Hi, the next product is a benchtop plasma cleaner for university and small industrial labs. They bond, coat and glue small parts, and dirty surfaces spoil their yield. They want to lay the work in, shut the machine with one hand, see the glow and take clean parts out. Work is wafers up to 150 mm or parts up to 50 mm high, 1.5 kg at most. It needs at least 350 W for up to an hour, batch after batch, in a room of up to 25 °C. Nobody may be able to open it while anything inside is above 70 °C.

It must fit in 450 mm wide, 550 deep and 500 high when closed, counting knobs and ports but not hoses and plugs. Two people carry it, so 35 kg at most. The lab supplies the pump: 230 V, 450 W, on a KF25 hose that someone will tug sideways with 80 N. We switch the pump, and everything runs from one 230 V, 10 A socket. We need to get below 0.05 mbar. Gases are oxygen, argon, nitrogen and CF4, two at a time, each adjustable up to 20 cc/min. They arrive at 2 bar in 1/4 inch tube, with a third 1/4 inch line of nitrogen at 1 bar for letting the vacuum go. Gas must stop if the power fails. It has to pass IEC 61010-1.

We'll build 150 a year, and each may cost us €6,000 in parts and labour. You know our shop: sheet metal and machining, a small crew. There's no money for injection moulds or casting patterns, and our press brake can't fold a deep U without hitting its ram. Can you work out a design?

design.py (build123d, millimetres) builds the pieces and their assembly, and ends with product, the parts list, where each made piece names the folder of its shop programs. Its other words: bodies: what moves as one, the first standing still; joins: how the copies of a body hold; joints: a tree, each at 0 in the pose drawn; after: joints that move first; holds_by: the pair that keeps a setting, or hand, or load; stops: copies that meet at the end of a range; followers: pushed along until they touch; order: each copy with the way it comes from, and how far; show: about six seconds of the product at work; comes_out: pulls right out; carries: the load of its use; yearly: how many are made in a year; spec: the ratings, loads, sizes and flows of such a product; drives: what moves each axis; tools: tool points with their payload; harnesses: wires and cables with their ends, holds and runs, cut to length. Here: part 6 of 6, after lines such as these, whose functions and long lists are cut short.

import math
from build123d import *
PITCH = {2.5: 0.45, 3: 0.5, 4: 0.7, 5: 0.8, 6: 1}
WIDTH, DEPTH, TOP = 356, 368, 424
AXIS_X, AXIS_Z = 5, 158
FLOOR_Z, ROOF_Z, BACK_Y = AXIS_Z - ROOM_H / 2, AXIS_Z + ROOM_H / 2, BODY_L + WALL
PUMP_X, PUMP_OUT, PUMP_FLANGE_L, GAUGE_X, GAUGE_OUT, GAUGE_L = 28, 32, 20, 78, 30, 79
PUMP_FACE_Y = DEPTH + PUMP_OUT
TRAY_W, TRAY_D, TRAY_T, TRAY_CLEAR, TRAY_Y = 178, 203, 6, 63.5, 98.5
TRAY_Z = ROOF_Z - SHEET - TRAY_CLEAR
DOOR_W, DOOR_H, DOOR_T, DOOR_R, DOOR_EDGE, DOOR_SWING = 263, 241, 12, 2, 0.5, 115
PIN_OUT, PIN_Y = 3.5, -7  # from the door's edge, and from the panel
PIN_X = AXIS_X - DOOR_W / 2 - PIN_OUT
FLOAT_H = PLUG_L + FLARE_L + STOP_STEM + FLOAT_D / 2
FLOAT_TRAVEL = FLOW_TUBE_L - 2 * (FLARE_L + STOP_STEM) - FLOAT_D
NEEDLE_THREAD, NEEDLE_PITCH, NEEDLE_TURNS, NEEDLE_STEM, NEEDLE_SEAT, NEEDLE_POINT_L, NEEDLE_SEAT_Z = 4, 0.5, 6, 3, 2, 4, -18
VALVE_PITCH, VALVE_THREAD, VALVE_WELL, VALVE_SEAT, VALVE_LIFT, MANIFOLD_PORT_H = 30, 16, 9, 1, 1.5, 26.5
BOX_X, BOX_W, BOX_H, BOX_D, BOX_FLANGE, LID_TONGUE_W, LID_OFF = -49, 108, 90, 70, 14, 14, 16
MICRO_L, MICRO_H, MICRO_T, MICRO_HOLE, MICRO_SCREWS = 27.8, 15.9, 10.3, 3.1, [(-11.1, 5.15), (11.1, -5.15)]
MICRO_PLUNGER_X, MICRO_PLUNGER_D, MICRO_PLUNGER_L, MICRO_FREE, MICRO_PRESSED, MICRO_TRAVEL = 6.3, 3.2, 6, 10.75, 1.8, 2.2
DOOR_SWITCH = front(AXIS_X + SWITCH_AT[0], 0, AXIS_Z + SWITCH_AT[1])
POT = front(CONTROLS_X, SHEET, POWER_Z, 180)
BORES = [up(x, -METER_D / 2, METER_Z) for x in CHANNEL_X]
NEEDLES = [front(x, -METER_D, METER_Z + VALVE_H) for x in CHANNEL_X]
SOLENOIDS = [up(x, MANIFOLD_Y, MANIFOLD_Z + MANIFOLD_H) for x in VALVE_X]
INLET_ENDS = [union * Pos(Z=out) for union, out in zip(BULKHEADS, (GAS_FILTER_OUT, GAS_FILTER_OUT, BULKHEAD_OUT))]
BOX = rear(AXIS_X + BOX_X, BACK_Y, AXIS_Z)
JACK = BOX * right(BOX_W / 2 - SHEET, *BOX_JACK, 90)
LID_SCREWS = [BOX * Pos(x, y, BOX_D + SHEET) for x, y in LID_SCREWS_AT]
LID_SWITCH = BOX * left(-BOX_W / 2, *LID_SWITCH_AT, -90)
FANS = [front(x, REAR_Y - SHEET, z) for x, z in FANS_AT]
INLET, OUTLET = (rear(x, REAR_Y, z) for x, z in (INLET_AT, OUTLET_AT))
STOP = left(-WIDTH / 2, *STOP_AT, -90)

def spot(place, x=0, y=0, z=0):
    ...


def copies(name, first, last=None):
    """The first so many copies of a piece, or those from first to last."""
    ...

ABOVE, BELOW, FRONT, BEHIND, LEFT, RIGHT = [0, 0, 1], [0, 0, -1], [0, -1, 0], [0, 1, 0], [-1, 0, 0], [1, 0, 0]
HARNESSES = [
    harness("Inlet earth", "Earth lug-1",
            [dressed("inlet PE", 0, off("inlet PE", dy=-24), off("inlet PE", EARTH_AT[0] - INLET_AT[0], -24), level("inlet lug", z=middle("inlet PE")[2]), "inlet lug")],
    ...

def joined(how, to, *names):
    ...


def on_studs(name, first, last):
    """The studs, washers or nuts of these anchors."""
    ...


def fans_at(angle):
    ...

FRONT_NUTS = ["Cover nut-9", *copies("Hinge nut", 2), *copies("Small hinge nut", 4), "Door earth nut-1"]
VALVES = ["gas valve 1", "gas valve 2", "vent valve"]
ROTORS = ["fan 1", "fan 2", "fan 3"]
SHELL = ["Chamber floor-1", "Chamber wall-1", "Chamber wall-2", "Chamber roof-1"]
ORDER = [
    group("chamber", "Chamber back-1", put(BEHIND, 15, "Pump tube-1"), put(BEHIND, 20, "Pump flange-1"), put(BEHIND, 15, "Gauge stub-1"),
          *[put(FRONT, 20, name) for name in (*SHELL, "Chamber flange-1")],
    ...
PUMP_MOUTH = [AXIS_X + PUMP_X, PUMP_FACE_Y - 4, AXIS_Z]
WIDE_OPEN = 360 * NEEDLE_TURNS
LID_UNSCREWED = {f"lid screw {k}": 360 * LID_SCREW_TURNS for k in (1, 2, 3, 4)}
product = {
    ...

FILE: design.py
    "bodies": {
        "frame": ["Base-1"],  # with the controller's keys and the breaker's toggle, which move in their bought units
        "door": ["Door-1", "Door seal-1", "Viewport ring-1", "Window-1", "Window cushion-1", "Window O-ring-1", "Window screen-1", "Door knob-1", "Knob stud-1",
                 *copies("Ring screw", 4), *copies("Screen screw", 4), *copies("Door leaf", 2), *copies("Door leaf screw", 4), *copies("Magnet keeper", 2), *copies("Keeper screw", 2),
                 "Door earth washer-1", "Door earth lug-1", "Door earth screw-1"],
        **{f"needle {k}": [f"{name}-{k}" for name in ("Valve needle", "Gas knob", "Gas inlay")] for k in (1, 2)},
        **{f"float {k}": [f"Float-{k}"] for k in (1, 2)},
        **{valve: [f"Solenoid plunger-{k}"] for k, valve in enumerate(VALVES, 1)},
        "power knob": ["Potentiometer shaft-1", "Power knob-1", "Power inlay-1", "Power knob screw-1"],
        "door switch": ["Door switch plunger-1"],
        **{name: [f"Lid screw-{k}"] for k, name in enumerate(LID_UNSCREWED, 1)},
        "matching lid": ["Matching lid-1"],
        "lid switch": ["Lid switch plunger-1"],
        **{rotor: [f"Fan rotor-{k}"] for k, rotor in enumerate(ROTORS, 1)},
        "stop button": ["Stop button head-1"],
        "mains switch": ["Mains rocker-1"],
    },
    "joins": [
        # TIG: the chamber's bevelled seams with full penetration; its flange and ports from inside, the flange stitched outside; the cover's corners ground flush
        *joined("weld", "Chamber back-1", *SHELL, "Pump tube-1", "Gauge stub-1"), *joined("weld", "Chamber flange-1", *SHELL),
        *joined("weld", "Chamber floor-1", *copies("Chamber wall", 2)), *joined("weld", "Chamber roof-1", *copies("Chamber wall", 2)),
        *joined("weld", "Pump tube-1", "Pump flange-1"), *joined("weld", "Cover top-1", "Left side-1", "Right side-1"),
        # Self-clinching nuts, studs and standoffs are pressed into holes of their own size, and the sheet flows into an undercut that isn't drawn
        *joined("press", "Base-1", *copies("Base nut", 8), *copies("Foot nut", 4), "Earth stud-2", "Earth stud-5", *copies("Clip stud", 2)),
        *joined("press", "Front panel-1", *copies("Cover nut", 8), *FRONT_NUTS, "Earth stud-3"), *joined("press", "Left side-1", "Earth stud-4", *on_studs("Clip stud", 9, 9)),
        *joined("press", "Rear panel-1", *copies("Cover nut", 10, 16), *copies("Socket nut", 4), *copies("Collar nut", 4), "Earth stud-1", *on_studs("Clip stud", 5, 8)),
        *joined("press", "Air duct-1", *on_studs("Clip stud", 1, 2)), *joined("press", "Air duct-2", *on_studs("Clip stud", 3, 4)),
        *joined("press", "Chamber bracket-1", *copies("Bracket nut", 2), *copies("Air duct nut", 4)),
        *joined("press", "Chamber bracket-2", *copies("Bracket nut", 3, 4), *copies("Air duct nut", 5, 8)),
        *joined("press", "Shelf-1", *copies("Shelf nut", 3), *copies("Rail nut", 6), *copies("Board standoff", 4), *copies("Loom standoff", 2)),
        *joined("press", "Matching box-1", *copies("Lid nut", 4)),
        *[[f"Hinge pin-{k}", f"Fixed leaf-{k}", "press"] for k in (1, 2)],
        # The rotameters come bonded from their maker
        *[[f"{name}-{k}", f"{to}-{(k + 1) // 2}", "glue"] for name, to in (("Meter cap", "Meter block"), ("Float stop", "Flow tube")) for k in (1, 2, 3, 4)],
        *[[f"{name}-{k}", f"{to}-{k}", "glue"] for name, to in (("Flow tube", "Meter block"), ("Gas inlay", "Gas knob")) for k in (1, 2)],
        ["Power inlay-1", "Power knob-1", "glue"], ["Tie base-1", "Front panel-1", "glue"], ["Tie base-2", "Controller case-1", "glue"],
        ["Knob stud-1", "Door-1", "glue"],  # thread locker
        # Wound on and varnished
        *joined("glue", "Secondary winding-1", "Transformer core-1", "Winding barrier-1"), ["Primary winding-1", "Winding barrier-1", "glue"], ["Choke winding-1", "Choke core-1", "glue"],
        *[[f"Tube nut-{k}", tube, "crimp"] for tube, nuts in (("Supply tube-1", (1, 8)), ("Supply tube-2", (2, 9)), ("First feed tube-1", (3, 5)),
                                                              ("Second feed tube-1", (4, 6)), ("Purge tube-1", (7, 10))) for k in nuts],  # the ferrules bite, not the nut
        *[[half, flange, "clamp"] for half in copies("KF clamp", 2) for flange in ("Gauge stub-1", "Gauge port-1")],
        *joined("clamp", "Controller case-1", *copies("Controller clamp", 2)),
        *joined("clamp", "DIN rail-1", *copies("End clamp", 2)), *[[f"Terminal bridge-{(k + 1) // 2}", f"Terminal-{k}", "press"] for k in (1, 2, 3, 4)],
    ],
    "joints": [
        # The door also floats on its pins. Open, it swings freely; shut, the magnets hold it, and then the vacuum
        {"name": "door", "type": "hinge", "on": "frame", "moves": "door", "at": [PIN_X, PIN_Y, AXIS_Z], "axis": BELOW, "range": [0, DOOR_SWING], "holds_by": "hand"},
        *[{"name": f"needle {k}", "type": "screw", "on": "frame", "moves": f"needle {k}", "at": spot(needle), "axis": FRONT, "pitch": NEEDLE_PITCH, "range": [0, WIDE_OPEN],
           "holds_by": [f"Valve needle-{k}", f"Valve bonnet-{k}"]} for k, needle in enumerate(NEEDLES, 1)],
        *[{"name": f"float {k}", "type": "slide", "on": "frame", "moves": f"float {k}", "at": spot(bore, z=FLOAT_H), "axis": ABOVE, "range": [0, FLOAT_TRAVEL], "holds_by": "load"}
          for k, bore in enumerate(BORES, 1)],
        *[{"name": valve, "type": "slide", "on": "frame", "moves": valve, "at": spot(at), "axis": ABOVE, "range": [0, VALVE_LIFT]} for valve, at in zip(VALVES, SOLENOIDS)],
        {"name": "power knob", "type": "hinge", "on": "frame", "moves": "power knob", "at": spot(POT), "axis": BEHIND, "range": [0, 300],
         "holds_by": ["Potentiometer shaft-1", "Potentiometer body-1"]},
        {"name": "door switch", "type": "slide", "on": "frame", "moves": "door switch", "at": spot(DOOR_SWITCH), "axis": FRONT, "range": [-1, 3]},
        *[{"name": name, "type": "screw", "on": "frame", "moves": name, "at": spot(screw), "axis": BEHIND, "pitch": PITCH[3], "range": [0, out], "comes_out": True}
          for (name, out), screw in zip(LID_UNSCREWED.items(), LID_SCREWS)],
        {"name": "matching lid", "type": "slide", "on": "frame", "moves": "matching lid", "at": spot(BOX, z=BOX_D), "axis": BEHIND, "range": [0, LID_OFF],
         "after": LID_UNSCREWED, "comes_out": True},  # for service: drawn off its box, then taken out to the left with the cover off
        {"name": "lid switch", "type": "slide", "on": "frame", "moves": "lid switch", "at": spot(LID_SWITCH, MICRO_PLUNGER_X, MICRO_H / 2, MICRO_T / 2),
         "axis": BEHIND, "range": [round(MICRO_PRESSED - MICRO_TRAVEL, 1), MICRO_PRESSED]},
        *[{"name": rotor, "type": "hinge", "on": "frame", "moves": rotor, "at": spot(fan), "axis": FRONT} for rotor, fan in zip(ROTORS, FANS)],
        {"name": "stop button", "type": "slide", "on": "frame", "moves": "stop button", "at": spot(STOP, z=27), "axis": RIGHT, "range": [0, 4],
         "holds_by": ["Stop button head-1", "Stop button body-1"]},
        {"name": "mains switch", "type": "hinge", "on": "frame", "moves": "mains switch", "at": spot(INLET, 0, 14, 2), "axis": BELOW, "range": [0, 18],
         "holds_by": ["Mains rocker-1", "Mains inlet-1"]},
    ],
    "stops": [
        {"joint": "door", "at": 0, "between": ["Door-1", "Chamber flange-1"]},
        {"joint": "door", "at": DOOR_SWING, "between": ["Door-1", "Fixed leaf-1"]},
        {"joint": "matching lid", "at": 0, "between": ["Matching lid-1", "Matching box-1"]},
        *[{"joint": f"needle {k}", "at": at, "between": [f"{stop}-{k}", f"Valve bonnet-{k}"]} for k in (1, 2) for at, stop in ((0, "Gas knob"), (WIDE_OPEN, "Valve needle"))],
        *[{"joint": f"float {k}", "at": at, "between": [f"Float-{k}", f"Float stop-{stop}"]} for k in (1, 2) for at, stop in ((0, 2 * k - 1), (FLOAT_TRAVEL, 2 * k))],
        *[{"joint": valve, "at": at, "between": [f"Solenoid plunger-{k}", stop]} for k, valve in enumerate(VALVES, 1) for at, stop in ((0, "Manifold-1"), (VALVE_LIFT, f"Solenoid tube-{k}"))],
    ],
    "followers": [{"joint": "door switch", "between": ["Door switch plunger-1", "Door-1"], "toward": 1},
                  {"joint": "lid switch", "between": ["Lid switch plunger-1", "Matching lid-1"], "toward": 1}],
    "drives": [
        *[{"joint": valve, "by": [f"Solenoid tube-{k}", f"Solenoid plunger-{k}"], "rated": 6, "peak": 10, "speed": 100, "brake": False} for k, valve in enumerate(VALVES, 1)],
        *[{"joint": rotor, "by": [f"Fan frame-{k}", f"Fan rotor-{k}"], "rated": 0.005, "peak": 0.01, "speed": 16800, "brake": False} for k, rotor in enumerate(ROTORS, 1)],
    ],
    "tools": [{"on": "Tray-1", "at": [AXIS_X, TRAY_Y, TRAY_Z], "payload_kg": 2}],
    "carries": [{"on": ["Tray-1"], "newtons": 20}],
    "harnesses": HARNESSES,
    "order": ORDER,
    "show": [
        {"move": {"door": 105}, "seconds": 1.3},  # load the tray
        {"move": {"door": 0, "mains switch": 18}, "seconds": 1.2},
        {"move": {"gas valve 1": VALVE_LIFT, "gas valve 2": VALVE_LIFT, **fans_at(360)}, "seconds": 0.3},  # pumped down: gas on
        {"move": {"needle 1": 345, "needle 2": 265, "float 1": 24, "float 2": 12, **fans_at(1800)}, "seconds": 1.2},
        {"move": {"power knob": 220, **fans_at(2520)}, "seconds": 0.6},
        {"light": True, "seconds": 1},  # plasma
        {"move": {"power knob": 0, "gas valve 1": 0, "gas valve 2": 0, "float 1": 0, "float 2": 0, **fans_at(3240)}, "seconds": 0.6},
        {"move": {"vent valve": VALVE_LIFT, **fans_at(3600)}, "seconds": 0.3},  # once the tray has cooled
        {"move": {"door": 105, "vent valve": 0, **fans_at(5040)}, "seconds": 1.2},
    ],
    "spec": {
        "grams": 25000,
        "size": [WIDTH, None, TOP],
        "volts": 230, "watts": 1000,
        "mates": [["Pump flange-1", "KF25 flange", [AXIS_X + PUMP_X, PUMP_FACE_Y, AXIS_Z], BEHIND],
                  ["Gauge stub-1", "KF16 flange", [AXIS_X + GAUGE_X, BACK_Y + GAUGE_OUT, AXIS_Z], BEHIND],
                  ["N jack-1", "N jack", spot(JACK, z=17), LEFT]],
        "vacuum": [*SHELL, "Chamber back-1", "Chamber flange-1", "Door-1", "Window-1", "Pump tube-1", "Pump flange-1", "Gauge stub-1", "Manifold-1"],
        "loads": [{"on": "Pump flange-1", "newtons": 100, "way": BELOW, "at": PUMP_MOUTH}],  # the pump's hose
        "mbar": 0.02, "bar": 2, "wafer": 150, "range_c": [15, 60],  # base pressure, gas supply, largest wafer, and the wall's warmth; the tray runs hotter
        "wetted": ["Tray-1", "Gas plate-1", "Tray strap-1", "Feed rod-1", "Feed bush-1", "Window screen-1", "Door seal-1",
                   *SHELL, "Chamber back-1", "Chamber flange-1", "Door-1", "Window-1", "Window O-ring-1", "Wall O-ring-1", "Rod O-ring-1", "Pump tube-1", "Pump flange-1",
                   "Gauge stub-1", *copies("Strap screw", 2), *copies("Strap washer", 2), *copies("Gas plate screw", 6), *copies("Screen screw", 4),
                   *[copy for part in ("standoff", "bush", "washer", "spring", "screw") for copy in copies(f"Tray {part}", 4)]],
        "meets": ["O2 plasma", "Ar", "N2", "CF4"],
        "flows": [
            *[{"of": gas, "bar": 2, "in": spot(INLET_ENDS[k - 1]), "out": PUMP_MOUTH, "bore": 0.5,
               "open": {f"needle {k}": WIDE_OPEN, f"float {k}": FLOAT_TRAVEL, f"gas valve {k}": VALVE_LIFT},
               "shut": {f"needle {k}": WIDE_OPEN, f"float {k}": FLOAT_TRAVEL, f"gas valve {k}": 0}} for k, gas in ((1, "oxygen"), (2, "argon"))],
            {"of": "nitrogen", "bar": 1, "in": spot(INLET_ENDS[2]), "out": PUMP_MOUTH, "bore": 1.5, "open": {"vent valve": VALVE_LIFT}, "shut": {"vent valve": 0}},
        ],
    },
}
